**Kick-off: bench microcentrifuge for small labs**

Teaching labs, clinics and small biotech groups pellet a dozen small samples at a time, often on a crowded bench. They want a personal high-speed microcentrifuge that one person can carry. We plan 3,000 a year.

**What it must do**
- Spin twelve standard 1.5 or 2 mL capped tubes (body 10.8 mm, rim 13 x 1.2 mm, 40 mm long) at 13,000 g or more at the tube tip.
- Reach full speed within 15 s and stop within 15 s, fully loaded.
- Let gloved hands set speed and time.
- Have a lid that opens at least 70 degrees and stays up.

**Limits**
- Shut, no more than 270 x 270 mm on the bench and 175 mm high.
- No more than 5 kg without its adapter.
- Run from our stock 24 V, 5 A adapter with its 5.5 x 2.5 mm barrel plug.

**Safety and abuse**
- IEC 61010-2-020 applies. The drive must be dead unless the lid is locked, the lid must stay locked until the rotor stands still, and a burst rotor must stay inside.
- After a power cut, the user must be able to get the samples out with a simple tool.
- The lid takes 50 N pressed on top and a 100 N pull at its lock. The controls take a 100 N push.
- 50 mL spilled in the chamber must not reach the drive. Surfaces are wiped with 70% ethanol, and the rotor comes out for washing.

**Cost**
Parts and assembly should stay under 250 euro.

**Who makes it**
We wire, assemble and test in house and have a small machine shop. Our usual suppliers cover castings, circuit boards, turned parts, springs, plating and painting, plastics and rubber moulding, sheet metal, extrusions, printing and drives.

# The design

**How far out, how fast, how steep**

The force at the tube tip settles the layout. At 15,000 rpm, 13,000 g needs a radius of 52 mm. Twelve tube rims of 13 mm need room on their circle. I put the mouths at 32.5 mm from the axis, where neighbours stand 16.8 mm apart.

With the tubes tilted 30 degrees from upright, the tip lies at 32.5 + 38.6 x sin 30 = 52 mm, which just makes the target with nothing in hand. At 45 degrees it lies at 59.8 mm and sees 15,000 g, and the rotor is about 5 mm lower. Swing-out buckets lose on size. With pivots they need about 20 mm of pitch, which puts the tips near 77 mm. That adds 34 mm to the housing's width and breaks the 270 mm limit. So it's a fixed 45 degrees, with a rotor 131 mm across.

**A plastic rotor at 103 m/s**

A full 2 mL tube weighs about 3 g with its mass some 47 mm out, so it pulls 0.003 x 1571² x 0.047 = 350 N. The rim runs at 103 m/s.

Milled aluminium would carry this easily, but it means twelve blind holes and deep pockets in a large billet, against a 250 euro product. It's also twice as dense. I estimate 680 J in the loaded plastic rotor. Aluminium would bring that to about 1,250 J, or 12.5 s at 100 W before any air drag, too close to 15 s.

I choose PA6-GF30, moulded round a knurled aluminium hub. A bare rim would see density x speed² = 1,360 x 103² = 14 MPa. With tubes I expect about 25 MPa at the worst place, to be proved by overspeed tests. Repeated runs with washed rotors must cover fatigue and creep, since PA6 weakens as it takes up water.

Moulding asks for even walls, so the rotor is a hollow body with twelve closed cups of 2.7 mm wall, tied to the hub by ribs of about 3 mm. The closed cups also keep a leak in its own hole. The price is twelve loose cores in the tool.

Left open below, cups and ribs would pump air like fan blades, and the adapter gives only 120 W. A smooth 1.5 mm bottom of the same resin is therefore welded on. I estimate 35 W of drag for the closed rotor, to be measured. The rotor is balanced after welding.

The bottom is dished upward so that the motor's top stands inside it, 11 mm above the rotor's lowest face. This brings the rotor's mass near the bearing. A flat bottom and 30 degree tubes together would use up the 175 mm of height.

The hub sits on a cone of the 8 mm shaft, 20 degrees from its axis, steep enough not to stick, with a 2 mm key and an M6 nut. The rotor turns anticlockwise from above, so air drag tightens the right-hand thread. A clear lid snaps onto a ball on the nut.

**Letting it shake, without walking**

Users will load uneven pairs. A difference of 0.1 g at 47 mm makes 12 N, turning 250 times a second. Bolted down, the motor would send that into the bench. I stand it on a 3 mm plate over three bought rubber mounts, so that above resonance the rotor turns about its own centre of mass.

That needs room. The motor has 5.5 mm all round in its opening, and the rotor has about 7 mm to the bowl wall and 4.8 mm above the bowl's screw heads.

Underneath, a 6 mm steel plate is chassis and ballast in one, at 1.1 kg, on four suction feet. Doubling its thickness would add another 1.1 kg and break the 5 kg limit. It's cut by laser, drilled, tapped and powder coated. Slots under the motor let in cooling air, which the rotor itself draws.

**Keeping a burst inside**

The housing could be the armour, but die-cast aluminium stretches only a few percent before it cracks. A separate ring of S355 sheet, 2 mm thick and 35 mm high, does better. Its 577 mm length holds 40,000 mm³ of steel. At 355 MPa, all 680 J would stretch it by 680 / 14,300 = 5%, against some 16% that steel this thin can take. It stands from 64 to 99 mm above the bench, round the rotor's widest part. It's cut, folded, rolled and butt-welded at the rear.

Two shelves folded from the ring rest on four steel pillars. The same four screws clamp the bowl on top, so the upper shell needs no screws outside.

**A lock that fails shut**

A solenoid that holds the lid shut by current would free it in a power cut, with the rotor still turning. So a spring holds the pawl in and the solenoid only pulls it out. A stainless hook on the door enters a flared steel mouth, pushes the pawl aside by its ramp, and the nose springs 2.6 mm into the hook's eye. The pawl's pivot lies straight under the hook, so a pull on the lid doesn't turn it.

Two microswitches in series feel the hook and the pawl, and both must close before the drive gets power. After a power cut, a 3 mm rod through a hole in the right side pushes a tab on the pawl. The rod would open the lid at any speed, so a warning must be printed on the shell beside the hole (it isn't in the model yet): look through the window first, and push only when the rotor stands still.

A fault in the controller could also pull the pawl out while the rotor turns. So the solenoid's supply passes a timer chip on the drive board, fed straight by the motor's Hall sensors. It stays off until 2 s have gone by without a pulse. At six pulses a turn or more, that means less than 5 rpm. If the Hall lead comes off, its three lines read alike, which a sound motor never gives, and the supply stays off too. The drive board is still a bare plate in the model, so this circuit has yet to be drawn.

**Skins, spills and controls**

At 3,000 a year moulds pay for themselves, and curved housings are hard to make otherwise. Both shells, the door skin and its liner are PC-ABS V0, flame-retardant. The window is polycarbonate, since acrylic crazes under ethanol. The upper shell includes the bowl, with a 10 mm collar round the motor opening that dams about 115 mL.

With the rotor out, a spill over the motor would run down beside it, inside that collar. So a conical cap of 1.2 mm PC-ABS sits on the motor's top in a bead of silicone, and its edge stands 3 mm outside the collar. It keeps 2.3 mm from the rotor, and both ride on the motor. The air has 1,090 mm² to pass under the cap and 1,080 mm² round the motor, so the cap doesn't choke it.

The hook's slot cuts into the front ledge, where a splash would run through it onto the lock. A rim round the slot stands 3 mm high in the well and 1.5 mm on the ledge, which leaves 1.5 mm under the shut door. On a slope of 30 degrees, 1 mL a second in a stream 10 mm wide runs about 0.4 mm deep, and the ledge is steeper there. Drops can still fall straight into the slot, so both switches are sealed types. Their solder lugs need glue-lined sleeves, which the model lacks.

The door turns on a 4 mm pin in a folded steel bracket. Two horns of that bracket stop it at 85 degrees, and a torsion spring pops it up on release.

For gloves there's a 27 mm knob and four 9 mm keys. All four keys are one moulding, and both overlays are one blank, turned over for the left side. Behind them a sheet bracket carries the board and display. Its tongue stands 1 mm from the guard, so a hard push on the knob ends on steel.

Motor, mounts, solenoid, switches, encoder, display and fasteners are bought.

**Building it from the plate up**

The lower shell goes on the plate, then the hinge bracket, switch, inlet, drive board and brake resistor. The motor follows on its mounts, then the lock as an assembled unit, feet, pillars and guard. The upper shell arrives with its panel fitted. Its cable has a loop, so the top can be lifted off later. The motor's cap is then set in its silicone, and has to be twisted off before the top can come off again. Rotor, nut and lid follow. The door is pinned last, standing open, when its spring is nearly slack.

**Check against the memo**

- Twelve tubes, 13,000 g: met at 15,000 rpm, with 15,000 g at 59.8 mm.
- Run-up and stop in 15 s: to be tested. I estimate 11 s and 9 s loaded.
- Gloved use: to be tested.
- Lid angle 70 degrees: met, 85. Staying up: to be tested. I expect it to hold beyond about 68 degrees as modelled, but the weight of the steel band that the door still needs would let it fall. The band must come with a stronger door spring.
- Size: met, 243 x 243 x 159 mm including the knob.
- Mass: not shown yet. It's about 4 kg as modelled, against 5 kg, but the door's steel band and stronger spring come on top and have to be sized first.
- Adapter: the inlet fits its plug. Staying within 120 W is to be tested.
- IEC 61010-2-020: missed as long as a burst isn't held. The rest is to be tested.
- Drive dead unless locked: to be tested. The two switches in series provide for it, and the drive board must cut the motor when either opens. Locked until standstill: to be tested. The timer on the solenoid's supply is to check it apart from the controller. The release rod would still open the lid at any speed. The standard accepts a release that takes a tool, and here only a printed warning would keep the user from pushing too early. That stays open: the release needs a catch that bars the rod while the rotor turns, even without power.
- Burst: missed. The ring has a 6.5 mm notch for the door switch and a weld, where stretch will gather, and the rotor's top 13 mm stand above it with only plastic round them. The door needs a steel band that covers this part, overlaps the ring and still clears the rotor as the door swings. Inside the liner as drawn, the band would start 100.5 mm above the bench, 1.5 mm higher than the ring's top, and one hung lower swings toward the rotor at the rear. So band, liner and ring have to be worked out together. Burst tests must size it and show that hook and hinge keep the door shut.
- Release without power: to be tested. The rod reaches the pawl's tab, but the push it needs isn't proved and has to be worked out from the lock spring's force.
- 50 N on the lid and 100 N on the controls: to be tested.
- 100 N at the lock: to be tested. The hook overhangs its two screws, so the nearer one sees about 220 N in plastic. How much its thread holds in the boss is still to be calculated.
- Spill: to be tested. The collar holds 50 mL in the bowl, the cap sheds what falls on the motor, and the rim turns a splash on the front ledge away from the hook's slot. Three places could still leak: the nylon washers under the bowl's four screws, the motor's upper bearing, which the cap leaves open round the shaft, and the slot itself, where drops can fall straight onto the pawl and the solenoid's plunger. Before release the bearing needs a seal, the plunger a drip shield, and the washers a leak test.
- Ethanol and washing: the rotor lifts out, and wiping is to be tested. The rotor can't be autoclaved.
- 250 euro: not costed. The moulded rotor, shared keys and overlays, and sheet-metal structure serve it.

**Still open for safety**

The model that follows doesn't yet have the door's band with its stronger spring, nor the catch that bars the rod. They guard people, so they hold up its release.

design.py (build123d, millimetres) builds the pieces and their assembly, and ends with product, the parts list, where each made piece names the folder of its shop programs. Its other words: bodies: what moves as one, the first standing still; joins: how the copies of a body hold; joints: a tree, each at 0 in the pose drawn; after: joints that move first; holds_by: the pair that keeps a setting, or hand, or load; lifts_off: kept on by its weight, or free to be pulled out; stops: copies that meet at the end of a range; loops: pins that close a linkage; followers: pushed along until they touch; springs: their two ends; cables: drawn only; order: each copy with the way it comes from, and how far; show: about six seconds of the product at work; comes_out: pulls right out; along: threaded on before the wire is fixed; tube: a soft hose that may be pinched shut; bends: pressed aside as the other moves; yearly: how many are made in a year; spec: the ratings, loads, sizes and flows of such a product. Part 1 of 3:

FILE: design.py
"""High speed microcentrifuge, 12 x 1.5/2 mL, 15,000 rpm."""
from functools import cache
from math import acos, atan2, copysign, cos, degrees, hypot, radians, sin, sqrt, tan

from build123d import *


# Housing
WALL, LOWER_WALL = 2.5, 3
SEAM_AT, SEAM_TILT, SEAM_R, OVAL = (0, -5, 83.7), 19, 121.5, 1.03  # the seam is an oval that rises to the rear
FLANK_R, CROWN_R, FLANK_LEAN = 98, 170, 21.5  # the dome's profile: two arcs
BELLY, SOLE = (-3.5, 110.5, 115), (-4, 92.5, 107)  # lower shell: middle y, half width, half length
BASE_Z, BASE_T, BASE = 8, 6, (-1.5, 85, 97)
FLOOR_Z = BASE_Z + BASE_T
AXIS_Y = 9  # the rotor's axis
DOOR_FRONT, DOOR_Z, DOOR_TILT, DOOR_CORNER, DOOR_GAP, LEDGE = -79.5, 113, 12.3, 7, 2.7, 5.5
DECK_Z, WELL_RISE = 83, 58
WELL = [80, 82.5, 91.5, 100, 98, 96.5, 94.5, 91, 86, 81, 78, 76.5, 76]  # radius at every 15 degrees from the front
BOWL_R, BOWL_CORNER, BOWL_HOLE, COLLAR_H = 73, 7, 68, 10  # a collar round the motor's air gap keeps 100 mL of a spill in the bowl
RIB_ANGLES = (28, 60, 95, 125)  # ribs that locate the upper shell
SIDE_DIMPLES = [(76, -79.5, 27.5, 13), (83.5, -69, 27.5, 9.5), (87.5, -58, 24.5, 7), (92, -47, 24.5, 7), (98.5, -41, 32, 8),
                (98.5, -30.5, 27.5, 8), (99, -17.5, 25.5, 11), (102, -6, 30, 8), (98, 8.5, 24, 9)]  # x, y, z, diameter
SEAM_GROOVE = (1, 0.6)  # depth, height
RELEASE_AT, RELEASE_D = (-55, 45.5), 4
SHELL_SCREWS = [(21, -89), (-72, -25), (-70, 40), (70, 40)]
FEET = [(x, y) for x in (-53.5, 53.5) for y in (-59, 54)]
AIR_SLOT_W, AIR_SLOTS = 10, [(-10, 90), (6, 110), (22, 38), (38, 38)]  # inlet under the motor: y, length
FOOT_D, FOOT_NECK, FOOT_HEAD_Z = 34, 19, 6.2
BUFFER_AT, BUFFER_D, BUFFER_H, BUFFER_STEM, BUFFER_GRIP = (89.5, -55, 97.5), 5.5, 4.1, 3.5, 4  # the shut door squeezes it by 0.6
REAR_AT, REAR_LEAN, PORT_X = (0, 102.5, 42), 0.7, 11  # switch, and inlet for an outside adapter of 24 V 5 A
VENTS, VENT_PITCH, VENT_SIZE, VENT_Z = 9, 7, (3, 20), 98

# Controls
DISPLAY_AT, DISPLAY_TILT, DISPLAY_W, DISPLAY_H = (0, -94.7, 92.5), 39, 61, 20.5
PANE, LCD, LCD_GAP = (66, 24, 1), (68, 26, 4.5), 0.7
SEAT_AT, SEAT_NORMAL, FILM = (33, -113.2, 64), (0.255, -0.93, 0.265), 0.3  # the overlays lie flat
KEY_D, KEY_PROUD, KEY_STEM, KEY_TRAVEL = 9.2, 1.7, 7, 0.25
KEYS = [(26.5, 63.4, 9.5), (41.7, 64.4, 5)]  # x, z, height of the tactile switch
KNOB_Z, KNOB_D, KNOB_L, KNOB_SKIRT, KNOB_Y, KNOB_PUSH, KNOB_CRUSH = 63.5, 27, 15.5, 2, -113.7, 0.5, 0.1
PCB_T, PANEL_Y, PANEL_SIZE, PANEL_POST = 1.6, -98.7, (96, 22), 4.5  # panel board
PANEL_HOLES = [(x, y) for x in (-34, 34) for y in (-7, 7)]
CARRIER_T, CARRIER_TAB, TONGUE_Z, TONGUE_GAP = 1.5, (46.5, -82, 86), 66, 1
CARRIER_Y = PANEL_Y + PCB_T + PANEL_POST
DRIVE_AT, DRIVE_SIZE = (0, 61, 23), (104, 40)
DRIVE_HOLES = [(x, y) for x in (-47, 47) for y in (-15, 15)]
PLUGS = {"power": (-36, 13.5, 2, 3.96), "motor": (-25, -14, 3, 3.96), "hall": (14, -15.5, 6, 2), "panel": (32, -15.5, 7, 2),
         "brake": (1.5, -14, 2, 2.5), "solenoid": (46.5, -6, 2, 2), "door": (46.5, 6, 3, 2)}  # on the drive board: x, y, pins, pitch; no two are alike
PANEL_PLUG, DISPLAY_PADS = (15, 0), (-17.5, 8)

# Door
HINGE_Y, HINGE_Z, DOOR_OPEN, PIN_D = 82, 122, 85, 4  # pin and stop
BOX_X, BOX_R, EAR_R, POST_Y, POST_T = 50, 8, 5, 90.5, 3  # hinge box of the liner; ears and plate of the hinge bracket
HINGE_RIBS, SADDLE_X, RIB_T = (39.5, 44), 35, 1.8  # ribs carry the pin behind the stops, saddles the sleeve
STEEL_T = 2
WINDOW_D, WINDOW_Z, DISH_D = 28, 148.5, 52
RING_R, RING_Z, CEILING_Z, LINER_FLARE = 71, 98, 140, 33
LIP_GAP, LIP_T, LIP_H, NIBS = 1.5, 1.4, 2, 9  # the skin's lip round the liner
DOOR_DIMPLES = [(47, 11.5, 151, 10), (50, 26, 151, 13), (60, 36.5, 147, 10), (63.5, 1, 143.5, 14), (65, 13, 144.5, 6), (68, 23.5, 144, 12),
                (75.5, 38.5, 138.5, 8), (81, 26, 136, 7), (78.5, -12.5, 133, 14), (81.5, 7.5, 135, 7), (86.5, 15.5, 132.5, 7), (87.5, -2, 129.5, 7)]
LINER_SCREWS = [(s * x, y, z) for x, y, z in ((70, -25, 116), (62, 47, 127)) for s in (-1, 1)]
SPRING_WIRE, SPRING_R, SPRING_TURNS, SPRING_PITCH, SPRING_LEGS, SPRING_LEANS = 1.3, 4.5, 8, 1.5, (20, 14), (10, 2.7)
SPRING_SLEEVE = (4.2, 7, 76)  # centres the coil on the pin

HOOK_X, HOOK_TIP, HOOK_EYE, HOOK_TOP, HOOK_SCREWS = 59, 69, 74, 119, [(50, -44), (41, -39)]
HOOK_SLOT, EYE_W, MOUTH_PLAY, LATCH_PLAY = (5, 28), 7.6, 0.4, 0.6  # slot and eye leave the hook 2.5 of play fore and aft
PAWL_X, PAWL_Y, PAWL_Z, PAWL_T, PAWL_SWING, PAWL_HEEL = HOOK_X + STEEL_T / 2, -51.5, 58, 2.5, 12.6, 3.3
PAWL_BEND, RELEASE_TAB = 1.5 * PAWL_T, (8.5, 12, 10)  # the tab: its back from the pivot, its length, its height
BUSH_D, BUSH_L, BUSH_BORE, JOURNAL_D, JOURNAL_L = 8, 0.9, 3.2, 5, 2.8
LOCK_Y, LOCK_SCREWS = PAWL_Y + JOURNAL_L / 2 + BUSH_L, [(66, -37), (53, -37)]  # LOCK_Y: the bracket's front face
SOLENOID, SOLENOID_AXIS, SOLENOID_HOLES, PLUNGER_D, PLUNGER_EYE, PLUNGER_TIP, STROKE = (39, 28, 24), 13.1, 20, 10, 31.3, 4.2, 7  # it pulls about 8 N at this stroke
LINK_X, PLUNGER_Z = PAWL_X - 3, FLOOR_Z + SOLENOID_AXIS
SOLENOID_X, LOCK_SPRING_D, LOCK_WIRE, LOCK_SPRING_L = LINK_X - PLUNGER_EYE - STROKE, 12.4, 0.7, 7 + STROKE
SWITCH_T, SWITCH_PITCH, LEVER_AT, LEVER_T, HOOK_LEVER, PAWL_LEVER = 6.4, 9.5, (-8.6, 7.6), 0.3, 30, 16
LEVER_FREE, LEVER_SET, LEVER_STOP = 12.5, 3.5, 2  # a lever's slope when free, with the door locked and at most; it switches at 5
HOOK_SWITCH_AT = (HOOK_X + HOOK_LEVER - 1 + LEVER_AT[0], HOOK_TIP - LEVER_AT[1] - LEVER_T / 2 - (HOOK_LEVER - 1) * tan(radians(LEVER_SET)))
PAWL_SWITCH_AT = (PAWL_X + PAWL_HEEL + LEVER_AT[1] + LEVER_T / 2 + PAWL_LEVER * sin(radians(LEVER_SET)), 32.5)

# Drive
MOUNT_R, MOUNT_D, MOUNT_H, PLATE_T = 35, 15, 15, 3
MOTOR_D, MOTOR_H, MOTOR_PCD, SHAFT_D, SHAFT_THREAD = 57, 44, 40, 8, 6
MOTOR_Z = FLOOR_Z + MOUNT_H + PLATE_T
MOUNTS = [(MOUNT_R * sin(radians(a)), -MOUNT_R * cos(radians(a))) for a in (0, 120, 240)]
MOTOR_SCREWS = [(MOTOR_PCD / 2 * cos(radians(a)), MOTOR_PCD / 2 * sin(radians(a))) for a in (45, 135, 225, 315)]
CAP_BORE, CAP_R, CAP_DROP, CAP_T = 25.4, 39.5, 3.6, 1.2  # the motor's drip cap reaches beyond the bowl's collar
POSTS, POST_H = [(x, y) for x in (-56, 56) for y in (-24, 24)], 40
POST_FEET = [(-20, 80), (20, 80)]
RESISTOR_AT, RESISTOR_HOLES = (-35, -50), [(-9.15, 9.9), (9.15, -9.9)]
CLIPS = [(44, 19, 6), (-45, 19, 4)]  # x, y, diameter of the bundle
GUARD_Z, GUARD_H, GUARD_CORNERS = 64, 35, [(65, -73, 50), (95, -24, 70), (95, 45.5, 45), (28.5, 88.5, 70)]  # inside the ring: x, y, radius
GUARD_NOTCH, WELD_GAP, SHELF_W, SHELF_BEND = (28, 6.5), 0.2, 20, 3  # the notch clears the door switch; the weld fills the gap at the rear
SHELF_Z = FLOOR_Z + POST_H
BOWL_Z = SHELF_Z + STEEL_T + WALL

# Rotor: holes for tubes 1.5 and 2 mL
PLACES, TUBE_TILT, MOUTH_R, MOUTH_Z, BORE_D, BORE_L, SLEEVE = 12, 45, 32.5, 101.5, 11.1, 34, 2.7  # BORE_L: to the centre of the round bottom
LEAD_IN, PAD_D, PAD_H = 12.1, 13.4, 0.7  # a tube's rim rests on a flat pad
RIM_R, RIM_Z, LID_CONE, LID_CONE_H, LID_GAP = 45.5, 112, 15, 3, 0.6  # the lid centres in a cone of the rim
HUB_Z, HUB_H, HUB_D, KEY_B, KEY_L, KEYWAY_B, KEYWAY_R = 80, 18, 20, 2, 8, 2.05, 5
HUB_CONE, HUB_CONE_H, SHOULDER_D = 20, 5, 12  # the hub centres on a cone of the shaft, too steep to stick
HUB_MOUTH = SHAFT_D / 2 + HUB_CONE_H * tan(radians(HUB_CONE))
RIM_BORE, WEB_T, COLLAR_R, ROTOR_RIB, RIB_Z = RIM_R - 3.6, 3.5, 14, 3, 82  # a rib ties each sleeve to the collar round the hub
COLLAR_Z, SKIRT_T = RIB_Z - 1, 3.2
BOTTOM_T, BOTTOM_BORE, SPIGOT_H, BOTTOM_GAP, BOTTOM_SLOPE = 1.5, HUB_D + 0.5, 0.8, 0.5, (36.5, 52.5)  # the rotor's bottom: its gap under the sleeves, the radii between which it slopes
LID_MOUTH = RIM_BORE + LID_CONE_H * tan(radians(LID_CONE))
NUT_Z, NUT_D, NUT_THREAD_L, BALL_D, BALL_Z, NECK_D = HUB_Z + HUB_H, 26.5, 10, 5.5, 24, 4
ORING_Z, ORING_BORE, ORING_CORD = NUT_Z + BALL_Z - 1.75, 4, 1.5  # the lid's ring snaps under the ball

UP, DOWN = (Align.CENTER, Align.CENTER, Align.MIN), (Align.CENTER, Align.CENTER, Align.MAX)
CUT, KEEP = Mode.SUBTRACT, Mode.INTERSECT
SEAM = Plane(Location(SEAM_AT, (SEAM_TILT, 0, 0)))
DISPLAY = Plane(Location(DISPLAY_AT, (90 - DISPLAY_TILT, 0, 0)))
SEAT = Plane(SEAT_AT, (-SEAT_NORMAL[1], SEAT_NORMAL[0], 0), SEAT_NORMAL)
REAR = Plane(Location(REAR_AT, (-90 - REAR_LEAN, 0, 0)))
BORE = Plane(Location((MOUTH_R, 0, MOUTH_Z), (0, -TUBE_TILT, 0)))
HOOK, LOCK_BACK = Plane.YZ.offset(HOOK_X), Plane.XZ.offset(-LOCK_Y - STEEL_T)
HINGE_BACK, CARRIER = Plane.XZ.offset(-POST_Y - POST_T), Plane.XZ.offset(-CARRIER_Y - CARRIER_T)
KEY_SLANT = degrees(acos(-SEAT.z_dir.Y))
DRAFT = tan(radians(1))


# Shapes that several pieces use. With a depth they give the surface that lies so far inside the wall.
def turned(points, rounds=()):
    """A body of revolution about z from (r, z) corners; rounds: (corner's number, radius)."""
    with BuildPart() as body:
        with BuildSketch(Plane.XZ) as profile:
            Polygon(*points, align=None)
            for k, radius in rounds:
                fillet(profile.vertices().sort_by_distance(points[k])[0], radius)
        revolve(axis=Axis.Z)
    return body.part


def taper(d, z0, z1):
    """A boss or core pin of diameter d at z0, which widens toward z1 by its draft."""
    wide = d / 2 + 0.6 * DRAFT * abs(z1 - z0)
    return turned([(0, z0), (d / 2, z0), (wide, z1), (0, z1)])


def pilot(x, y, z, body):
    """The hole for a 2.9 tapping screw in a boss that hangs from a wall, cored up to that wall."""
    return Pos(x, y) * taper(1.85, z + 25, z - 1) & body


def rib(a, b, z0, z1, t=RIB_T):
    """A wall between two places in plan, t thick at z0, which widens toward z1 by its draft."""
    way = Vector(b) - Vector(a)
    with BuildPart() as wall:
        with BuildSketch(Plane((*a, z0), way, (0, 0, z1 - z0))):
            Rectangle(way.length, t, align=(Align.MIN, Align.CENTER))
        extrude(amount=abs(z1 - z0), taper=-0.6)
    return wall.part


def block(x0, x1, y0, y1, z0, z1):
    return Solid.make_box(x1 - x0, y1 - y0, z1 - z0, Plane((x0, y0, z0)))


def above(plane, offset=0):
    return plane * block(-250, 250, -250, 250, offset, 250)


def both(shape):
    return [shape, shape.mirror(Plane.YZ)]


def dimples(body, places, depth):
    """Balls that sink dimples of the given diameters into the body, on both sides."""
    balls = []
    for x, y, z, d in places:
        near = Vector(x, y, z)
        face = min(body.faces(), key=lambda f: f.distance_to(near))
        spot, deep = face.distance_to_with_closest_points(near)[1], min(depth * d / 10, depth)
        radius, normal = (d * d / 4 + deep * deep) / (2 * deep), face.normal_at(spot)
        balls += both(Plane(spot + normal * (radius - deep), normal, normal.cross(Axis.Z.direction)) * Solid.make_sphere(radius))
    return balls


@cache
def dome(depth=0):
    centre = Vector(SEAM_R - FLANK_R * cos(radians(FLANK_LEAN)), -FLANK_R * sin(radians(FLANK_LEAN)))
    knee = degrees(acos(centre.X / (CROWN_R - FLANK_R)))
    with BuildPart() as body:
        with BuildSketch(Plane.XZ.rotated((0, 0, 90))):
            with BuildLine():
                flank = CenterArc(centre, FLANK_R - depth, 12 - depth, knee - 12 + depth)
                crown = CenterArc((0, centre.Y - centre.X * tan(radians(knee))), CROWN_R - depth, knee, 90 - knee)
                Polyline(crown @ 1, (0, (flank @ 0).Y), flank @ 0)
            make_face()
        revolve(axis=Axis.Z)
    return SEAM * body.part.transform_geometry(Matrix([[1, 0, 0, 0], [0, OVAL, 0, 0], [0, 0, 1, 0]]))


def door_room(gap=0):
    """What lies behind the door's front edge and above its sloping rim."""
    rim = lambda y: (y, DOOR_Z + y * tan(radians(DOOR_TILT)) - gap / cos(radians(DOOR_TILT)))
    front = DOOR_FRONT - gap
    with BuildPart() as room:
        with BuildSketch(Plane.YZ) as side:
            Polygon(rim(front), rim(150), (150, 190), (front - 2, 190), align=None)
            fillet(side.vertices().sort_by(Axis.Y)[0], DOOR_CORNER + gap)
        extrude(amount=150, both=True)
    return room.part


def well_points(round_r, share, z):
    """Between a circle (share 0) and the outline of the well's mouth (share 1), at every 15 degrees from the rear."""
    radii = [round_r + (r - WELL[-1]) * share for r in WELL[::-1] + WELL[1:-1]]
    return [Vector(r * sin(radians(15 * k)), AXIS_Y + r * cos(radians(15 * k)), z) for k, r in enumerate(radii)]


def loop(points):
    return Wire(Edge.make_spline(points, periodic=True, parameters=list(range(len(points) + 1))))


def well(depth=0):
    heights = {a: WELL_RISE * (cos(radians(20)) - cos(radians(a))) for a in range(20, 119, 14)}
    cove = Solid.make_loft([loop(well_points(BOWL_R + 2 + depth + h * DRAFT, sin(radians(min(a, 90))), DECK_Z - depth + h)) for a, h in heights.items()])
    z, r = BOWL_Z - depth, BOWL_R + depth
    bowl = turned([(0, z), (r - 0.5, z), (r, DECK_Z + 3), (0, DECK_Z + 3)], [(1, BOWL_CORNER + depth)])
    return [cove, Pos(0, AXIS_Y) * Rot(0, 0, 90) * bowl]


def display_recess(depth=0):
    w, h, rise = DISPLAY_W / 2 + 1, DISPLAY_H / 2 + 0.8 + depth / 2, 11
    floor = [(-w, -h, -depth), (w, -h, -depth), (w, h, -depth), (-w, h, -depth)]
    mouth = [(x, y, rise - depth) for x, y in ((-w - 130, -h - 19), (w + 130, -h - 19), (w + 130, h + 15), (-w - 130, h + 15))]
    return DISPLAY * Solid.make_loft([Wire.make_polygon(floor), Wire.make_polygon(mouth)], ruled=True)


def overlay_outline(play=0):
    with BuildSketch() as film:
        with BuildLine():
            ThreePointArc((-17 - play, 11.6 + play), (-13.6 - play, -1), (-21 - play, -16.3 - play))
            ThreePointArc((-21 - play, -16.3 - play), (-0.4, -12 - play), (13.8 + play, -8.6 - play))
            ThreePointArc((13.8 + play, -8.6 - play), (17 + play, 0.6), (19.3 + play, 11.8 + play))
            Line((19.3 + play, 11.8 + play), (-17 - play, 11.6 + play))
        make_face()
        fillet(film.vertices(), 3)
    return film.sketch


def hinge_opening():
    """The upper shell is open between the hinges, where the air leaves."""
    behind = block(-130, 130, 68, 140, 100, 180) & above(SEAM, 3)
    with BuildPart() as notch:
        with BuildSketch(Plane.XY.offset(RING_Z - 3)):
            with Locations((0, 77)):
                Rectangle(2 * BOX_X + 11, 30)
        extrude(amount=45, taper=-1)
    return [behind, notch.part, block(-60, 60, 90, 140, 100, 180)]


@cache
def upper_body(depth=0):
    with BuildPart() as body:
        add(dome(depth))
        add(door_room(DOOR_GAP + depth), mode=CUT)
        add(dome(LEDGE + depth))
        add(above(SEAM, -depth), mode=KEEP)
        add(Pos(0, AXIS_Y, 50 - depth) * Solid.make_cylinder(92 + depth, 80) - above(SEAM, 1))  # the bowl hangs below the seam
        for hollow in (*well(depth), display_recess(depth)):
            add(hollow, mode=CUT)
        if depth:
            add(both(SEAT * block(-40, 40, -40, 40, -depth, 10)), mode=CUT)  # flat behind the keys
    return body.part


def front_openings():
    """Knob hole in its dish, key holes and the overlays' seats."""
    face = Plane.XZ.offset(-KNOB_Y - 10)
    keys = [face * Pos(s * x, z) * taper(KEY_D + 0.4, 0, 25) for x, z, _ in KEYS for s in (-1, 1)]
    dish = Pos(0, -117.8, KNOB_Z - 0.3) * Rot(74, 0, 0) * turned([(0, 0), (KNOB_D / 2 - 1, 0), (KNOB_D / 2 + 11, 5.5), (0, 5.5)])
    seats = both(Solid.extrude(SEAT * overlay_outline(0.3).face(), (0, -9, 0)))
    return [face * Pos(0, KNOB_Z) * Rot(0, 0, 45) * taper(KNOB_D + 0.8, 0, 25), dish, *seats, *keys]


def display_window():
    return DISPLAY * block(-DISPLAY_W / 2, DISPLAY_W / 2, -DISPLAY_H / 2, DISPLAY_H / 2, -WALL - 1, 1)


def hook_slot():
    with BuildPart() as slot:
        with BuildSketch(Plane.XY.offset(DECK_Z - 4)):
            with Locations((PAWL_X, -54)):
                RectangleRounded(*HOOK_SLOT, 1)
        extrude(amount=35, taper=-1)
    return slot.part


def slot_rim():
    """It turns a splash away from the hook's slot: 3 high in the well, and 1.5 on the ledge, where the shut door leaves as much again."""
    with BuildPart() as rim:
        with BuildSketch(Plane.XY.offset(DECK_Z - 1)):
            with Locations((PAWL_X, -54)):
                RectangleRounded(HOOK_SLOT[0] + 4, HOOK_SLOT[1] + 4, 3)
        extrude(amount=31, taper=0.6)
        add(dome(LEDGE - 1.5), mode=KEEP)
        add(well(-3)[0], mode=CUT)
    return rim.part


def motor_hole():
    return Pos(0, AXIS_Y) * taper(BOWL_HOLE, BOWL_Z - WALL - 1, BOWL_Z + COLLAR_H + 1)


def buffer_seats():
    seat = turned([(0, -8), (BUFFER_STEM / 2, -8), (BUFFER_STEM / 2, 0), (BUFFER_D / 2 + 0.2, 0), (BUFFER_D / 2 + 0.3, 3), (0, 3)])
    return both(Pos(BUFFER_AT) * seat)


@cache
def make_upper_shell():
    x, y, z = CARRIER_TAB
    with BuildPart() as shell:
        add(upper_body())
        add(slot_rim())
        add(upper_body(WALL), mode=CUT)
        for side in (-1, 1):
            add(Pos(side * x, y) * taper(6, z, z + 30) & upper_body(WALL / 2))
            add(pilot(side * x, y, z, upper_body(WALL - 0.3)), mode=CUT)
        add(both(Pos(BUFFER_AT) * taper(BUFFER_STEM + 3, -BUFFER_GRIP, -0.1)))
        add(Pos(0, AXIS_Y) * taper(BOWL_HOLE + 4.4, BOWL_Z + COLLAR_H, BOWL_Z - 1))
        for opening in (*hinge_opening(), *front_openings(), display_window(), hook_slot(), motor_hole(), *buffer_seats()):
            add(opening, mode=CUT)
        with Locations((0, AXIS_Y, BOWL_Z)), Locations(*POSTS):
            Cylinder(2.25, 10, mode=CUT)
    return shell.part


@cache
def lower_body(depth=0):
    def oval(y, z, tilt, a, b):
        return Wire(Edge.make_ellipse(b - 1.15 * depth, a - 1.1 * depth, Plane(Location((0, y, z), (tilt, 0, 90)))))
    sole = oval(SOLE[0], FLOOR_Z + 0.85 * depth, 0, SOLE[1] + 0.5 * depth, SOLE[2] + 0.2 * depth)
    belly = oval(BELLY[0], (FLOOR_Z + SEAM_AT[2]) / 2, SEAM_TILT / 2, *BELLY[1:])
    return Solid.make_loft([sole, belly, oval(SEAM_AT[1], SEAM_AT[2] + depth / 6, SEAM_TILT, SEAM_R, SEAM_R * OVAL)])


def rear_recess(depth=0):
    with BuildPart() as recess:
        with BuildSketch(REAR.offset(-depth)):
            Polygon((-23 - depth, -14 - depth), (23 + depth, -14 - depth), (26 + depth, 40), (-26 - depth, 40), align=None)
        extrude(amount=15, taper=-3)
    return recess.part


def rear_openings():
    with BuildPart() as openings:
        with BuildSketch(REAR.offset(-4)):
            with Locations((PORT_X, 0)):
                Rectangle(13, 19.4)  # for a 21 x 15 rocker switch
        extrude(amount=5)
        with BuildSketch(REAR.offset(-4)):
            with Locations((-PORT_X, 0)):  # for an M12 barrel socket with flats
                Circle(6.1)
                Rectangle(13, 11.2, mode=KEEP)
        extrude(amount=5)
        with BuildSketch(REAR.offset(-2)):
            with Locations((0, REAR_AT[2] - VENT_Z)), GridLocations(VENT_PITCH, 0, VENTS, 1):
                SlotOverall(VENT_SIZE[1], VENT_SIZE[0], rotation=90)
        extrude(amount=14, taper=-1)
    return openings.solids()


def release_hole():
    return Plane.YZ * Pos(RELEASE_AT) * taper(RELEASE_D, 92, 108)


def floor_windows():
    """The steel parts stand on the base plate, through the shell's floor; the feet's bolts end free."""
    with BuildPart() as windows:
        with BuildSketch(Plane.XY.offset(FLOOR_Z - 1)):
            with Locations((0, -15)):
                RectangleRounded(124, 108, 3)
            with Locations((64, -39.5)):
                RectangleRounded(20, 21, 1)
            with Locations((0, 84)):
                RectangleRounded(58, 22, 1)
            with Locations(*FEET):
                Circle(3)
        extrude(amount=5)
    return windows.part


FLOOR_BOSSES = [(x, y, FLOOR_Z + 10) for x, y in SHELL_SCREWS] + [(x, y + DRIVE_AT[1], DRIVE_AT[2]) for x, y in DRIVE_HOLES]


def floor_pilots():
    return [Pos(x, y) * taper(2.2, FLOOR_Z - 1, top + 1) for x, y, top in FLOOR_BOSSES]


@cache
def make_lower_shell():
    with BuildPart() as shell:
        add(lower_body() - rear_recess())
        add(lower_body(LOWER_WALL) - rear_recess(WALL), mode=CUT)
        with BuildSketch(SEAM.offset(-SEAM_GROOVE[1])):
            Rectangle(300, 300)
            Ellipse(SEAM_R - SEAM_GROOVE[0], SEAM_R * OVAL - SEAM_GROOVE[0], mode=CUT)
        extrude(amount=2, mode=CUT)
        for angle in RIB_ANGLES:
            rim = SEAM.from_local_coords((SEAM_R * sin(radians(angle)), -SEAM_R * OVAL * cos(radians(angle)), 0))
            fin = Pos(rim) * Rot(0, 0, angle) * Solid.make_loft([Wire.make_polygon([(-t, 0, z), (t, 0, z), (t, y, z), (-t, y, z)]) for t, y, z in ((1, 8.5, -40), (0.6, 7.5, 3))])
            add(both((fin & lower_body(LOWER_WALL / 2)) + (fin & dome(WALL + 0.2) & above(SEAM, 0))))
        for side in (-1, 1):  # two ribs lead a rod from the release hole to the pawl
            y = RELEASE_AT[0] + side * (RELEASE_D + RIB_T + 0.4) / 2
            add(rib((87, y), (105, y), RELEASE_AT[1] + 3.5, FLOOR_Z + 5) & lower_body(LOWER_WALL / 2))
        add([Pos(x, y) * taper(6.2, top, FLOOR_Z + 1) for x, y, top in FLOOR_BOSSES])
        for opening in (*floor_pilots(), floor_windows(), *rear_openings(), release_hole()):
            add(opening, mode=CUT)
        add(dimples(lower_body(), SIDE_DIMPLES, 1.8), mode=CUT)
    return shell.part


def base_outline():
    with BuildSketch() as plate:
        with Locations((0, BASE[0])):
            Ellipse(*BASE[1:])
        for y, length in AIR_SLOTS:
            with Locations((0, y)):
                SlotOverall(length, AIR_SLOT_W, mode=CUT)
    return plate.sketch


CLIP_SCREWS = [(x + copysign(d / 2 + 8, x), y) for x, y, d in CLIPS]
RESISTOR_SCREWS = [(RESISTOR_AT[0] + x, RESISTOR_AT[1] + y) for x, y in RESISTOR_HOLES]
SOLENOID_SCREWS = [(SOLENOID_X + s * SOLENOID_HOLES / 2, PAWL_Y) for s in (-1, 1)]
BASE_TAPPED = {4: FEET + POST_FEET + CLIP_SCREWS + [(x, y + AXIS_Y) for x, y in MOUNTS + POSTS], 3: RESISTOR_SCREWS}
BASE_HOLES = {3.4: SHELL_SCREWS + SOLENOID_SCREWS, 5: LOCK_SCREWS}  # those of the lock are wide, to line it up on the plunger


def make_base_plate():
    with BuildPart() as plate:
        extrude(base_outline(), amount=BASE_T)
        for d, places in {**BASE_TAPPED, **BASE_HOLES}.items():
            with Locations(*places):
                Hole(d / 2)
    return plate.part


def make_foot():  # a suction cup, moulded round the head of its bolt and bonded to it
    r, neck = FOOT_D / 2, FOOT_NECK / 2
    cup = turned([(0, 1.6), (5, 1.6), (r - 3, 0), (r, 0), (r, 1.3), (neck, 3.8), (neck, BASE_Z), (0, BASE_Z)], [(4, 1), (5, 1.5)])
    return cup - Pos(0, 0, FOOT_HEAD_Z) * Rot(180, 0, 0) * make_foot_bolt()


def make_buffer():  # 70 Shore A
    r, stem, tip = BUFFER_D / 2, BUFFER_STEM / 2, -BUFFER_GRIP - 2
    return turned([(0.9, tip), (stem - 0.2, tip), (stem + 0.5, -BUFFER_GRIP), (stem, -BUFFER_GRIP), (stem, 0), (r, 0), (r, BUFFER_H), (0, BUFFER_H), (0, 2), (0.8, 2)], [(6, r - 0.2)])


@cache
def skin_body(depth=0):
    dish = [Wire(Edge.make_circle(r, Plane(Location((0, AXIS_Y, z - 1.15 * depth), (tilt, 0, 90)))))
            for r, z, tilt in ((WINDOW_D / 2, WINDOW_Z, 0), (DISH_D - WINDOW_D / 2, WINDOW_Z + 13.6, 10))]
    return dome(depth) - Solid.make_loft(dish, ruled=True)


def window_hole():
    return Pos(0, AXIS_Y) * taper(WINDOW_D, WINDOW_Z + 2, CEILING_Z)


def liner_points(z, depth=0):
    return well_points(RING_R - 1.2 * depth + (z - RING_Z) * 2 * DRAFT, (z - RING_Z) / LINER_FLARE, z)


def liner_edge(gap):
    """The plan of the line where the liner meets the skin, moved outward by gap."""
    spots = [max((p for p, _ in dome(WALL).find_intersection_points(Axis(low, high - low))), key=lambda p: p.Z)
             for low, high in zip(liner_points(RING_Z), liner_points(CEILING_Z))]
    return [Vector(p.X, p.Y) + Vector(0, gap).rotate(Axis.Z, -15 * k) for k, p in enumerate(spots)]


def skin_lip():
    """A low wall round the liner's front and sides, with nibs that locate it."""
    outer, inner = (Face(loop(liner_edge(gap))) for gap in (LIP_GAP + LIP_T, LIP_GAP))
    with BuildPart() as lip:
        with BuildSketch(Plane.XY.offset(RING_Z)):
            add(outer)
            add(inner, mode=CUT)
            with Locations((0, -45)):
                Rectangle(220, 180, mode=KEEP)
            with Locations(*liner_edge(LIP_GAP / 2 + 0.4)[4::2][:NIBS]):
                Circle(LIP_GAP / 2 + 0.1)
        extrude(amount=60, dir=(0, 0, 1))
        add(dome(WALL / 2), mode=KEEP)
        add(dome(WALL + LIP_H), mode=CUT)
    return lip.part


@cache
def make_door_skin():
    with BuildPart() as skin:
        add(skin_body())
        add(skin_body(WALL), mode=CUT)
        add(door_room(), mode=KEEP)
        add(Pos(0, AXIS_Y) * taper(WINDOW_D + 4, CEILING_Z + WALL + 1.5, WINDOW_Z - 0.6))  # the window's collar
        add(window_hole(), mode=CUT)
        add(skin_lip())
        for x, y in HOOK_SCREWS:  # ribs tie the hook's bosses to each other and to the skin
            add(rib((x - 3.5, y - 7), (x + 3.5, y + 7), HOOK_TOP + 1, HOOK_TOP + 25, 1.3) & dome(WALL / 2))
        add(rib(*HOOK_SCREWS, HOOK_TOP + 0.5, HOOK_TOP + 25, 1.3) & dome(WALL / 2))
        for x, y, z in [(x, y, z + WALL) for x, y, z in LINER_SCREWS] + [(x, y, HOOK_TOP) for x, y in HOOK_SCREWS]:
            add(Pos(x, y) * taper(6, z, z + 25) & dome(WALL / 2))
            add(pilot(x, y, z, dome(WALL - 0.3)), mode=CUT)
        add(dimples(dome(), DOOR_DIMPLES, 0.6), mode=CUT)
    return skin.part


@cache
def liner_body(depth=0):
    r, top, lift = BOX_R - depth, 165, 1.3 * depth
    with BuildPart() as body:
        add(Solid.make_loft([loop(liner_points(z + depth, depth)) for z in (RING_Z, top)], ruled=True))
        with BuildSketch(Plane.YZ) as side:  # hinge box
            Polygon((55, HINGE_Z - r), (HINGE_Y + r, HINGE_Z - r), (HINGE_Y + r + 0.6, top), (55, top), align=None)
            fillet(side.vertices().sort_by_distance((HINGE_Y + r, HINGE_Z - r))[0], r)
        box = extrude(amount=BOX_X, both=True, mode=Mode.PRIVATE)
        with BuildSketch(Plane.XZ):
            with Locations((0, HINGE_Z - 20)):
                Trapezoid(2 * (BOX_X - 0.7 - depth), 50, 90.6, align=(Align.CENTER, Align.MIN))
        add(box & extrude(amount=-100, mode=Mode.PRIVATE))
        with Locations(Location((0, AXIS_Y), (0, 0, 90))):
            add(turned([(0, 80), (64 + 2 * lift, 80), (64 + lift, RING_Z), (53 + depth, 110 + depth / 2), (50 + depth, 126 + depth / 2), (35 + depth / 2, CEILING_Z + depth), (0, CEILING_Z + depth)]), mode=CUT)
        for x, y, z in LINER_SCREWS:
            add(Pos(x, y) * taper(7.5 + 1.6 * depth, z + depth, 90), mode=CUT)
    return body.part


def hinge_holes(reach=BOX_X / 2):
    return both(Plane.YZ * Pos(HINGE_Y, HINGE_Z) * Solid.make_cylinder(PIN_D / 2 + 0.1, reach, Plane.XY.offset(HINGE_RIBS[0] - RIB_T)))


def liner_slots():
    return [Solid.make_loft([Wire.make_polygon([(x - w, y0 - w, z), (x + w, y0 - w, z), (x + w, y1 + w, z), (x - w, y1 + w, z)]) for w, z in ((2.2, 95), (1.7, top))])
            for x, y0, y1, top in ((PAWL_X, -61, -40, 124), (-SPRING_L / 2, HINGE_Y - 1, HINGE_Y + 12, HINGE_Z + 3))]


@cache
def make_door_liner():
    with BuildPart() as liner:
        add(liner_body())
        add(liner_body(WALL), mode=CUT)
        add(dome(WALL + 0.2), mode=KEEP)
        for x in (SADDLE_X, *HINGE_RIBS):
            add(both(rib((x, HINGE_Y - 6), (x, HINGE_Y + 10), HINGE_Z + 6, HINGE_Z - 10) & liner_body(WALL / 2)))
        with BuildSketch(Plane.YZ):
            with Locations((HINGE_Y, HINGE_Z + 5)):
                SlotCenterToCenter(10, SPRING_SLEEVE[1] + 0.5, rotation=90)
        extrude(amount=SADDLE_X + RIB_T, both=True, mode=CUT)
        add(Pos(0, AXIS_Y) * taper(WINDOW_D + 4, CEILING_Z + 4, CEILING_Z - 1), mode=CUT)
        with Locations(*LINER_SCREWS):
            Cylinder(1.7, 3 * WALL, mode=CUT)
        for opening in (*hinge_holes(), *liner_slots()):
            add(opening, mode=CUT)
    return liner.part


def make_window():
    r, top = WINDOW_D / 2 - 0.2, WINDOW_Z - CEILING_Z - WALL
    return turned([(0, top - 2), (r - 2, top - 2), (r - 1.9, 0), (r, -0.5), (r + 0.1, -5), (r + 1.8, -5), (r + 1.9, 0), (r + 4, 0), (r + 4, 1.5), (r, 1.5), (r - 0.1, top), (0, top)], [(10, 1)])


def k_factor(t, r):
    return 0.38 if r <= t else 0.43 if r <= 3 * t else 0.5


def bend_zone(t, r, angle=90):
    return radians(abs(angle)) * (r + k_factor(t, r) * t)


def folded(t, flat, bends, r=None):
    """A sheet piece from its flat, on z = 0 to t. bends: (from, to, angle); each folds up what lies to its left, round a radius of r or t."""
    flaps, r = [], r or t
    for a, b, angle in bends:
        way, zone = (Vector(b) - Vector(a)).normalized(), bend_zone(t, r, angle)
        line = Plane(Vector(a) - way * 0.1, way, (0, 0, 1))
        strip = line * Rectangle((Vector(b) - Vector(a)).length + 0.2, zone, align=(Align.MIN, Align.CENTER))
        root = line.from_local_coords((0, -zone / 2, t + r if angle > 0 else -r))
        neck, parts = (flat & strip).faces()[0], (flat - strip).faces()
        flap = min(parts, key=lambda f: f.distance_to((Vector(a) + Vector(b)) / 2 + line.y_dir * (zone / 2 + 0.2)))
        flat = Sketch([f for f in parts if f is not flap])
        edge = min(neck.edges(), key=lambda e: line.to_local_coords(e.center()).Y)
        axis = Axis(root, way if angle > 0 else -way)
        flaps += [Solid.revolve(Face.extrude(edge, (0, 0, t)), abs(angle), axis), extrude(flap, t, dir=(0, 0, 1)).translate(-line.y_dir * zone).rotate(axis, abs(angle))]
    with BuildPart() as sheet:
        extrude(flat, t, dir=(0, 0, 1))
        add(flaps)
    return sheet.part


def holed(corners, holes=(), windows=(), radius=0.8):
    """A flat from its corners, round holes (x, y, d) and windows (x0, y0, x1, y1)."""
    with BuildSketch() as flat:
        Polygon(*corners, align=None)
        for x0, y0, x1, y1 in windows:
            with Locations(((x0 + x1) / 2, (y0 + y1) / 2)):
                Rectangle(x1 - x0, y1 - y0, mode=CUT)
        fillet(flat.vertices(), radius)
        for x, y, d in holes:
            with Locations((x, y)):
                Circle(d / 2, mode=CUT)
    return flat.sketch


def mirrored(half):
    return half + [(-x, y) for x, y in reversed(half)]


def line_of(outside, t, r=None):
    """A square bend: its line in the flat, and a flap's place in the flat less its distance from the bend's outer face."""
    zone, corner = bend_zone(t, r or t), t + (r or t)
    return outside - corner + zone / 2, outside - 2 * corner + zone


def hook_sheet():
    """Flat in (y, z); the flange folds toward -x."""
    bend, shift = line_of(HOOK_TOP, STEEL_T)
    rear, front, end = -42.5, -62, shift + HOOK_X + STEEL_T - 36
    left, right = HOOK_SCREWS[0][1] - 4, HOOK_SCREWS[1][1] + 4
    corners = [(rear, HOOK_TIP), (rear, 108), (right, 113.5), (right, end), (left, end), (left, 112), (front, 104), (front, 93), (front + 4, HOOK_EYE), (front + 6.5, HOOK_TIP)]
    holes = [(y, shift + HOOK_X + STEEL_T - x, 3.2) for x, y in HOOK_SCREWS]
    return holed(corners, holes, [(PAWL_Y - EYE_W / 2, HOOK_EYE, PAWL_Y + EYE_W / 2, HOOK_EYE + 7.5)]), [((left, bend), (right, bend), -90)]


def make_hook():
    return folded(STEEL_T, *hook_sheet())


def hinge_bracket_sheet():
    """Flat in (x, z); foot and ears fold forward."""
    ear, reach = line_of(BOX_X + POST_T, POST_T)
    foot, toe = line_of(-FLOOR_Z, POST_T)
    back = POST_Y + POST_T
    eye, end = reach + back - HINGE_Y, -toe - back + 74
    stop = HINGE_Z - (BOX_R + 0.2 - (POST_Y - HINGE_Y) * cos(radians(DOOR_OPEN))) / sin(radians(DOOR_OPEN))  # two horns stop the door
    half = [(28, end), (28, 22), (38, 30), (42, 60), (42, 84), (eye + 3, 84), (eye + 3, 101), (eye + EAR_R, 110), (eye + EAR_R, HINGE_Z + 2), (eye + 2, HINGE_Z + EAR_R),
            (eye - 2, HINGE_Z + EAR_R), (eye - EAR_R, HINGE_Z + 2), (eye - EAR_R, 104), (47, 104), (47, stop), (36, stop), (30, 106)]
    holes = [(s * eye, HINGE_Z, PIN_D + 0.3) for s in (-1, 1)] + [(x, -toe - back + y, 4.5) for x, y in POST_FEET]
    flat = holed(mirrored(half), holes, [(-21, 29, 21, 56), (-26, GUARD_Z - 2, 26, GUARD_Z + GUARD_H + 2)], 1.5)
    return flat, [((28, -foot), (-28, -foot), 90), ((ear, 104), (ear, 84), 90), ((-ear, 84), (-ear, 104), 90)]


def make_hinge_bracket():
    return folded(POST_T, *hinge_bracket_sheet())


def lock_bracket_sheet(drilled=True):
    """Flat in (x, z); the foot folds to the rear. Its mouth guides and stops the hook, and its leg stops the plunger."""
    foot, toe = line_of(-FLOOR_Z, STEEL_T)
    near, far, leg = -toe + LOCK_Y + 44, -toe + LOCK_Y + 30, LINK_X + PLUNGER_TIP
    jaw = [(7, HOOK_EYE + 5.5), (3, HOOK_EYE + 5.5), (STEEL_T / 2 + MOUTH_PLAY, HOOK_EYE + 1.5), (STEEL_T / 2 + MOUTH_PLAY, HOOK_TIP - LATCH_PLAY)]
    corners = [(73, far), (73, 20), (77, 24), (77, 50), (89, 55), (89, 64), (PAWL_X + 7, 64), *[(PAWL_X + x, z) for x, z in mirrored(jaw)], (PAWL_X - 7, 46), (leg, 36), (leg, near), (46, near), (46, far)]
    (hook_x, hook_z), (pawl_x, pawl_z), half = HOOK_SWITCH_AT, PAWL_SWITCH_AT, SWITCH_PITCH / 2
    holes = [(PAWL_X, PAWL_Z, BUSH_BORE), (hook_x + half, hook_z, 2.2), (pawl_x, pawl_z + half, 2.2)] + [(x, -toe + LOCK_Y - y, 5.4) for x, y in LOCK_SCREWS if drilled]
    with BuildSketch() as flat:
        add(holed(corners, holes, radius=0.35))
        with Locations(Location((hook_x - half, hook_z), 90), (pawl_x, pawl_z - half)):  # each switch swings in a slot, to be set
            SlotOverall(3.6, 2.2, mode=CUT)
    return flat.sketch, [((73, -foot), (leg, -foot), -90)]


def make_lock_bracket():
    return folded(STEEL_T, *lock_bracket_sheet())


def carrier_sheet(drilled=True):
    """Flat in (x, z); the display's back rest, two slotted tabs and a tongue fold to the rear. A hard push on the knob sets the tongue on the guard."""
    x, y, z = CARRIER_TAB
    tab, reach = line_of(z, CARRIER_T)
    tongue, toe = line_of(-TONGUE_Z, CARRIER_T)
    tip, eye = -toe - (GUARD_CORNERS[0][1] - STEEL_T - TONGUE_GAP - CARRIER_Y), reach + y - CARRIER_Y
    back = DISPLAY.offset(-WALL - PANE[2] - LCD_GAP - LCD[2]).origin
    crease = back.Z + (CARRIER_Y - back.Y) / tan(radians(DISPLAY_TILT))
    rest = crease - 2 * CARRIER_T * tan(radians(DISPLAY_TILT / 2)) + bend_zone(CARRIER_T, CARRIER_T, DISPLAY_TILT) / 2
    half = [(6, tip), (6, 72), (22, 72), (22, 52), (40, 52), (52, 72), (52, eye + 5), (41, eye + 5), (41, 77), (38, 77), (38, rest + 17)]
    holes = [(u, KNOB_Z + v, 4.2) for u, v in PANEL_HOLES if drilled]
    slots = [(s * x - 1.6, eye - 2.2, s * x + 1.6, eye + 2.2) for s in (-1, 1)]  # they set the play of the keys
    bends = [((-38, rest), (38, rest), -DISPLAY_TILT), ((41, tab), (52, tab), -90), ((-52, tab), (-41, tab), -90), ((6, -tongue), (-6, -tongue), -90)]
    return holed(mirrored(half), holes, slots, 1.2), bends


def make_panel_bracket():
    return folded(CARRIER_T, *carrier_sheet())


def pawl_sheet(bore=JOURNAL_D + 0.1):
    """Flat about its pivot: the nose with its ramp, the tab that a rod pushes to release it, and the tail with the slot for the plunger's pin."""
    nose, eye, link = HOOK_EYE - PAWL_Z, LINK_X - PAWL_X, PLUNGER_Z - PAWL_Z
    bend, reach = line_of(RELEASE_TAB[0], PAWL_T, PAWL_BEND)
    top, bottom, tip = *(RELEASE_AT[1] - PAWL_Z - 0.5 + s * RELEASE_TAB[2] / 2 for s in (1, -1)), -reach - RELEASE_TAB[1]
    corners = [(-1.6, nose + 0.6), (-1.6, nose), (1.6, nose), (1.6, 9), (-5.5, 4), (-5.5, -3), (-1.6, -6), (-1.6, top), (tip, top), (tip, bottom), (-1.6, bottom),
               (-1.6, link + 5), (eye - 3.4, link + 2.5), (eye - 3.4, link - 1.5), (eye - 2.3, link - 5.5), (PAWL_HEEL, link - 5.5), (PAWL_HEEL, -9), (7.5, 0), (7.5, nose + 1), (5, nose + 5.7), (2.6, nose + 5.7)]
    with BuildSketch() as pawl:
        add(holed(corners, [(0, 0, bore)], radius=0.4))
        with Locations((eye, link - 0.7)):
            SlotOverall(5, 3.3, rotation=90, mode=CUT)
    return pawl.sketch, [((-bend, bottom), (-bend, top), 90)]


def make_pawl():  # its nose is greased
    return folded(PAWL_T, *pawl_sheet(), PAWL_BEND)


def make_pivot_bush():
    r, top = JOURNAL_D / 2, BUSH_L + JOURNAL_L
    return turned([(BUSH_BORE / 2, 0), (BUSH_D / 2, 0), (BUSH_D / 2, BUSH_L), (r, BUSH_L), (r, top), (BUSH_BORE / 2, top)])


PIN_GROOVE, PIN_END, PIN_CHAMFER = BOX_X + 0.4 + POST_T, 2.5, 0.4
CLIP_D, CLIP_W = 3.2, 0.7  # groove for DIN 6799 3.2


def make_hinge_pin():
    r, end = PIN_D / 2, PIN_GROOVE + PIN_END
    half = [(r, PIN_GROOVE), (CLIP_D / 2, PIN_GROOVE), (CLIP_D / 2, PIN_GROOVE + CLIP_W), (r, PIN_GROOVE + CLIP_W), (r, end - PIN_CHAMFER), (r - PIN_CHAMFER, end), (0, end)]
    return turned(half + [(x, -z) for x, z in reversed(half)])


SPRING_WOUND = 360 * SPRING_TURNS - sum(SPRING_LEANS)
SPRING_L = SPRING_PITCH * SPRING_WOUND / 360


def spring_path():
    """About z, the hinge's axis: the leg on the bracket, the coil, the leg in the door."""
    coil = Rot(0, 0, SPRING_LEANS[0]) * Edge.make_helix(SPRING_PITCH, SPRING_L, SPRING_R)
    first, last = (Vector(way.X, way.Y).normalized() * leg for way, leg in zip((coil % 0, coil % 1), SPRING_LEGS))
    return [Edge.make_line(coil @ 0 - first, coil @ 0), coil, Edge.make_line(coil @ 1, coil @ 1 + last)]


def make_door_spring():
    path = Wire(spring_path())
    with BuildPart() as spring:
        with BuildSketch(Plane(path @ 0, z_dir=path % 0)):
            Circle(SPRING_WIRE / 2)
        sweep(path=path)
    return spring.part


def make_lock_spring():
    return make_washer(LOCK_SPRING_D - 2 * LOCK_WIRE, LOCK_SPRING_D, LOCK_SPRING_L)


def shelf_sheet():
    """Flat in (y, z), about the rotor's axis; it folds inward, between pillars and bowl."""
    bend, toe = line_of(-SHELF_Z, STEEL_T, SHELF_BEND)
    across, (x, y) = (lambda x: x - toe - GUARD_CORNERS[1][0] - STEEL_T), POSTS[-1]
    half = [(y + 6, across(x - 6)), (y + 6, across(x + 6)), (SHELF_W / 2, across(x + 33)), (SHELF_W / 2, GUARD_Z + 5)]
    return holed(mirrored(half), [(s * y, across(x), 5) for s in (-1, 1)], radius=2), [((SHELF_W / 2, -bend), (-SHELF_W / 2, -bend), -90)]


def guard_outline():
    with BuildSketch() as inside:
        Polygon(*mirrored([corner[:2] for corner in GUARD_CORNERS]), align=None)
        for x, y, radius in GUARD_CORNERS:
            fillet([inside.vertices().sort_by_distance((s * x, y))[0] for s in (-1, 1)], radius)
    return inside.sketch


def guard_walls():
    """The straight walls on the right: the one by the lock, and the one that carries the shelf."""
    lines = guard_outline().edges().filter_by(GeomType.LINE)
    return [lines.sort_by_distance(near)[0] for near in ((PAWL_X + 20, PAWL_Y), (GUARD_CORNERS[1][0], AXIS_Y))]


def make_guard():  # a welded ring round the well, level with the rotor's mass
    inside, wall, shelf = guard_outline(), guard_walls()[0], folded(STEEL_T, *shelf_sheet(), SHELF_BEND)
    with BuildPart() as guard:
        with BuildSketch(Plane.XY.offset(GUARD_Z)):
            add(inside)
            offset(amount=STEEL_T)
            add(inside, mode=CUT)
            Rectangle(WELD_GAP, SEAM_R, align=(Align.CENTER, Align.MIN), mode=CUT)
        extrude(amount=GUARD_H)
        with Locations(Plane(wall.center() + (0, 0, GUARD_Z), wall % 0, (0, 0, 1))):
            Box(GUARD_NOTCH[0], 10, GUARD_NOTCH[1], align=UP, mode=CUT)
        add(both(Plane.YZ.offset(GUARD_CORNERS[1][0]) * Pos(AXIS_Y, 0) * shelf))
    return guard.part


def motor_plate_outline():
    with BuildSketch() as plate:
        Circle(MOTOR_D / 2)
        with Locations(*MOUNTS):
            Circle(MOUNT_D / 2 + 0.5)
        fillet([v for v in plate.vertices() if abs(hypot(v.X, v.Y) - MOTOR_D / 2) < 0.01 and abs(v.Y) > 0.01], 4)
        Circle(10, mode=CUT)
        with Locations(*MOUNTS, *MOTOR_SCREWS):
            Circle(2.25, mode=CUT)
    return plate.sketch


def make_motor_plate():
    return extrude(motor_plate_outline(), amount=PLATE_T)


def make_drip_cap():  # set on the motor's top in a bead of silicone, once the upper shell is on
    bore, r = CAP_BORE / 2, MOTOR_D / 2
    return turned([(bore, 0), (r - 0.5, 0), (CAP_R, -CAP_DROP), (CAP_R, CAP_T + 0.1 - CAP_DROP), (r - 0.3, CAP_T), (bore, CAP_T)])


def hub_profile():
    r = HUB_D / 2
    return [(r - 0.5, 0), (r, 0.5), (r, 10), (r - 1.5, 10), (r - 1.5, 13), (r, 13), (r, HUB_H)]


def make_hub():
    with BuildPart() as hub:  # knurled on both sides of its groove, where the rotor is moulded on
        add(turned([(SHAFT_D / 2, HUB_CONE_H), (HUB_MOUTH, 0), *hub_profile(), (SHAFT_D / 2, HUB_H)]))
        add(block(0, KEYWAY_R, -KEYWAY_B / 2, KEYWAY_B / 2, 0, HUB_H), mode=CUT)  # keyway, DIN 6885 2 x 2
    return hub.part


def tube_bore():
    """Tube 1.5 and tube 2 hole: a closed cup with its lead-in."""
    r, lead = BORE_D / 2, LEAD_IN / 2
    with BuildPart() as bore:
        with BuildSketch(Plane.XZ):
            with BuildLine():
                bottom = CenterArc((0, -BORE_L), r, -90, 90)
                Polyline(bottom @ 1, (r, r - lead), (lead, 0), (0, 0), bottom @ 0)
            make_face()
        revolve(axis=Axis.Z)
    return bore.part

def rotor_section():
    """The ball ends of the sleeves, and the (r, z) corners of the rotor's outside, from the skirt's edge to the hub."""
    ball, r = BORE.from_local_coords((0, 0, -BORE_L)), BORE_D / 2 + SLEEVE
    flank = MOUTH_R + MOUTH_Z + (r + 0.2) * 2 ** 0.5  # r + z on the outer cone
    seat, edge = MOUTH_Z - MOUTH_R - PAD_H * 2 ** 0.5, ball.X + r + 0.4  # z - r on the tubes' seat
    outside = [(edge + 0.1, ball.Z - r + 0.5), (edge, flank - edge), (RIM_R + 0.2, flank - RIM_R - 0.2), (RIM_R, RIM_Z), (LID_MOUTH, RIM_Z), (RIM_BORE, RIM_Z - LID_CONE_H),
               (RIM_BORE - 0.1, flank - RIM_R + 2.7), (38.9, flank - 39.9), (38.6, 38.6 + seat), (25, 25 + seat), (COLLAR_R + 0.2, 25 + seat), (COLLAR_R - 0.5, NUT_Z)]
    return ball, flank, seat, edge, outside


@cache
def make_rotor():  # balanced to G6.3 once its bottom is on
    ball, flank, seat, edge, outside = rotor_section()
    r, under, web = BORE_D / 2 + SLEEVE, flank - 3 * 2 ** 0.5, 25 + seat - WEB_T
    inside = [(HUB_D / 2, NUT_Z), *[(x, HUB_Z + z) for x, z in hub_profile()[5:1:-1]], (HUB_D / 2, COLLAR_Z), (COLLAR_R, COLLAR_Z), (COLLAR_R + 0.2, web), (29.8, web),
              ((under - seat) / 2 + 2.1, (under + seat) / 2 - 2.1), (edge - SKIRT_T, under - edge + SKIRT_T), (outside[0][0] - SKIRT_T, outside[0][1])]
    with BuildPart() as spoke:  # its lower edge sweeps into the sleeve
        with BuildSketch(Plane.XZ) as side:
            Polygon((COLLAR_R - 1, RIB_Z), (37, RIB_Z), (51, RIB_Z - 10), (52, RIB_Z - 9), (35, web + 3), (COLLAR_R - 1, web + 3), align=None)
            fillet(side.vertices().sort_by_distance((37, RIB_Z))[0], 28)
        extrude(amount=ROTOR_RIB, both=True)
        with BuildSketch(Plane.XY.offset(web + 4)):
            Rectangle(ball.X, ROTOR_RIB + 0.3, align=(Align.MIN, Align.CENTER))
        extrude(amount=-23, taper=0.6, mode=KEEP)
    with BuildPart() as sleeve:  # round below and drawn up to the cone, so that the core comes out
        with BuildSketch(BORE) as section:
            Polygon((-r, 0.6 - r), (2 * r, 0.1 - r), (2 * r, r - 0.1), (-r, r - 0.6), align=None)
            fillet(section.vertices().group_by(Axis.X)[0], r - 0.8)
        extrude(amount=-BORE_L - r)
        add(turned([(20, ball.Z - r), (edge - 1, ball.Z - r), (edge - 0.8, flank - edge - 1.4), (38.5, 36 + seat), (25, 23.5 + seat), (20, 23.5 + seat)], [(1, r - 0.7), (2, r - 3)]), mode=KEEP)
    with BuildPart() as rotor:
        add(turned(outside + inside, [(1, r), (2, 3), (3, 1.2), (6, 0.8), (9, 3), (10, 2), (19, 2), (20, 4)]))
        with PolarLocations(0, PLACES):
            add(sleeve.part)
        with PolarLocations(0, PLACES):
            add(spoke.part)
        with PolarLocations(0, PLACES):
            add(BORE * turned([(0, -1), (PAD_D / 2 + 1.1, -1), (PAD_D / 2, 0), (0, 0)]))
        with PolarLocations(0, PLACES):
            add(BORE * tube_bore(), mode=CUT)
    return rotor.part
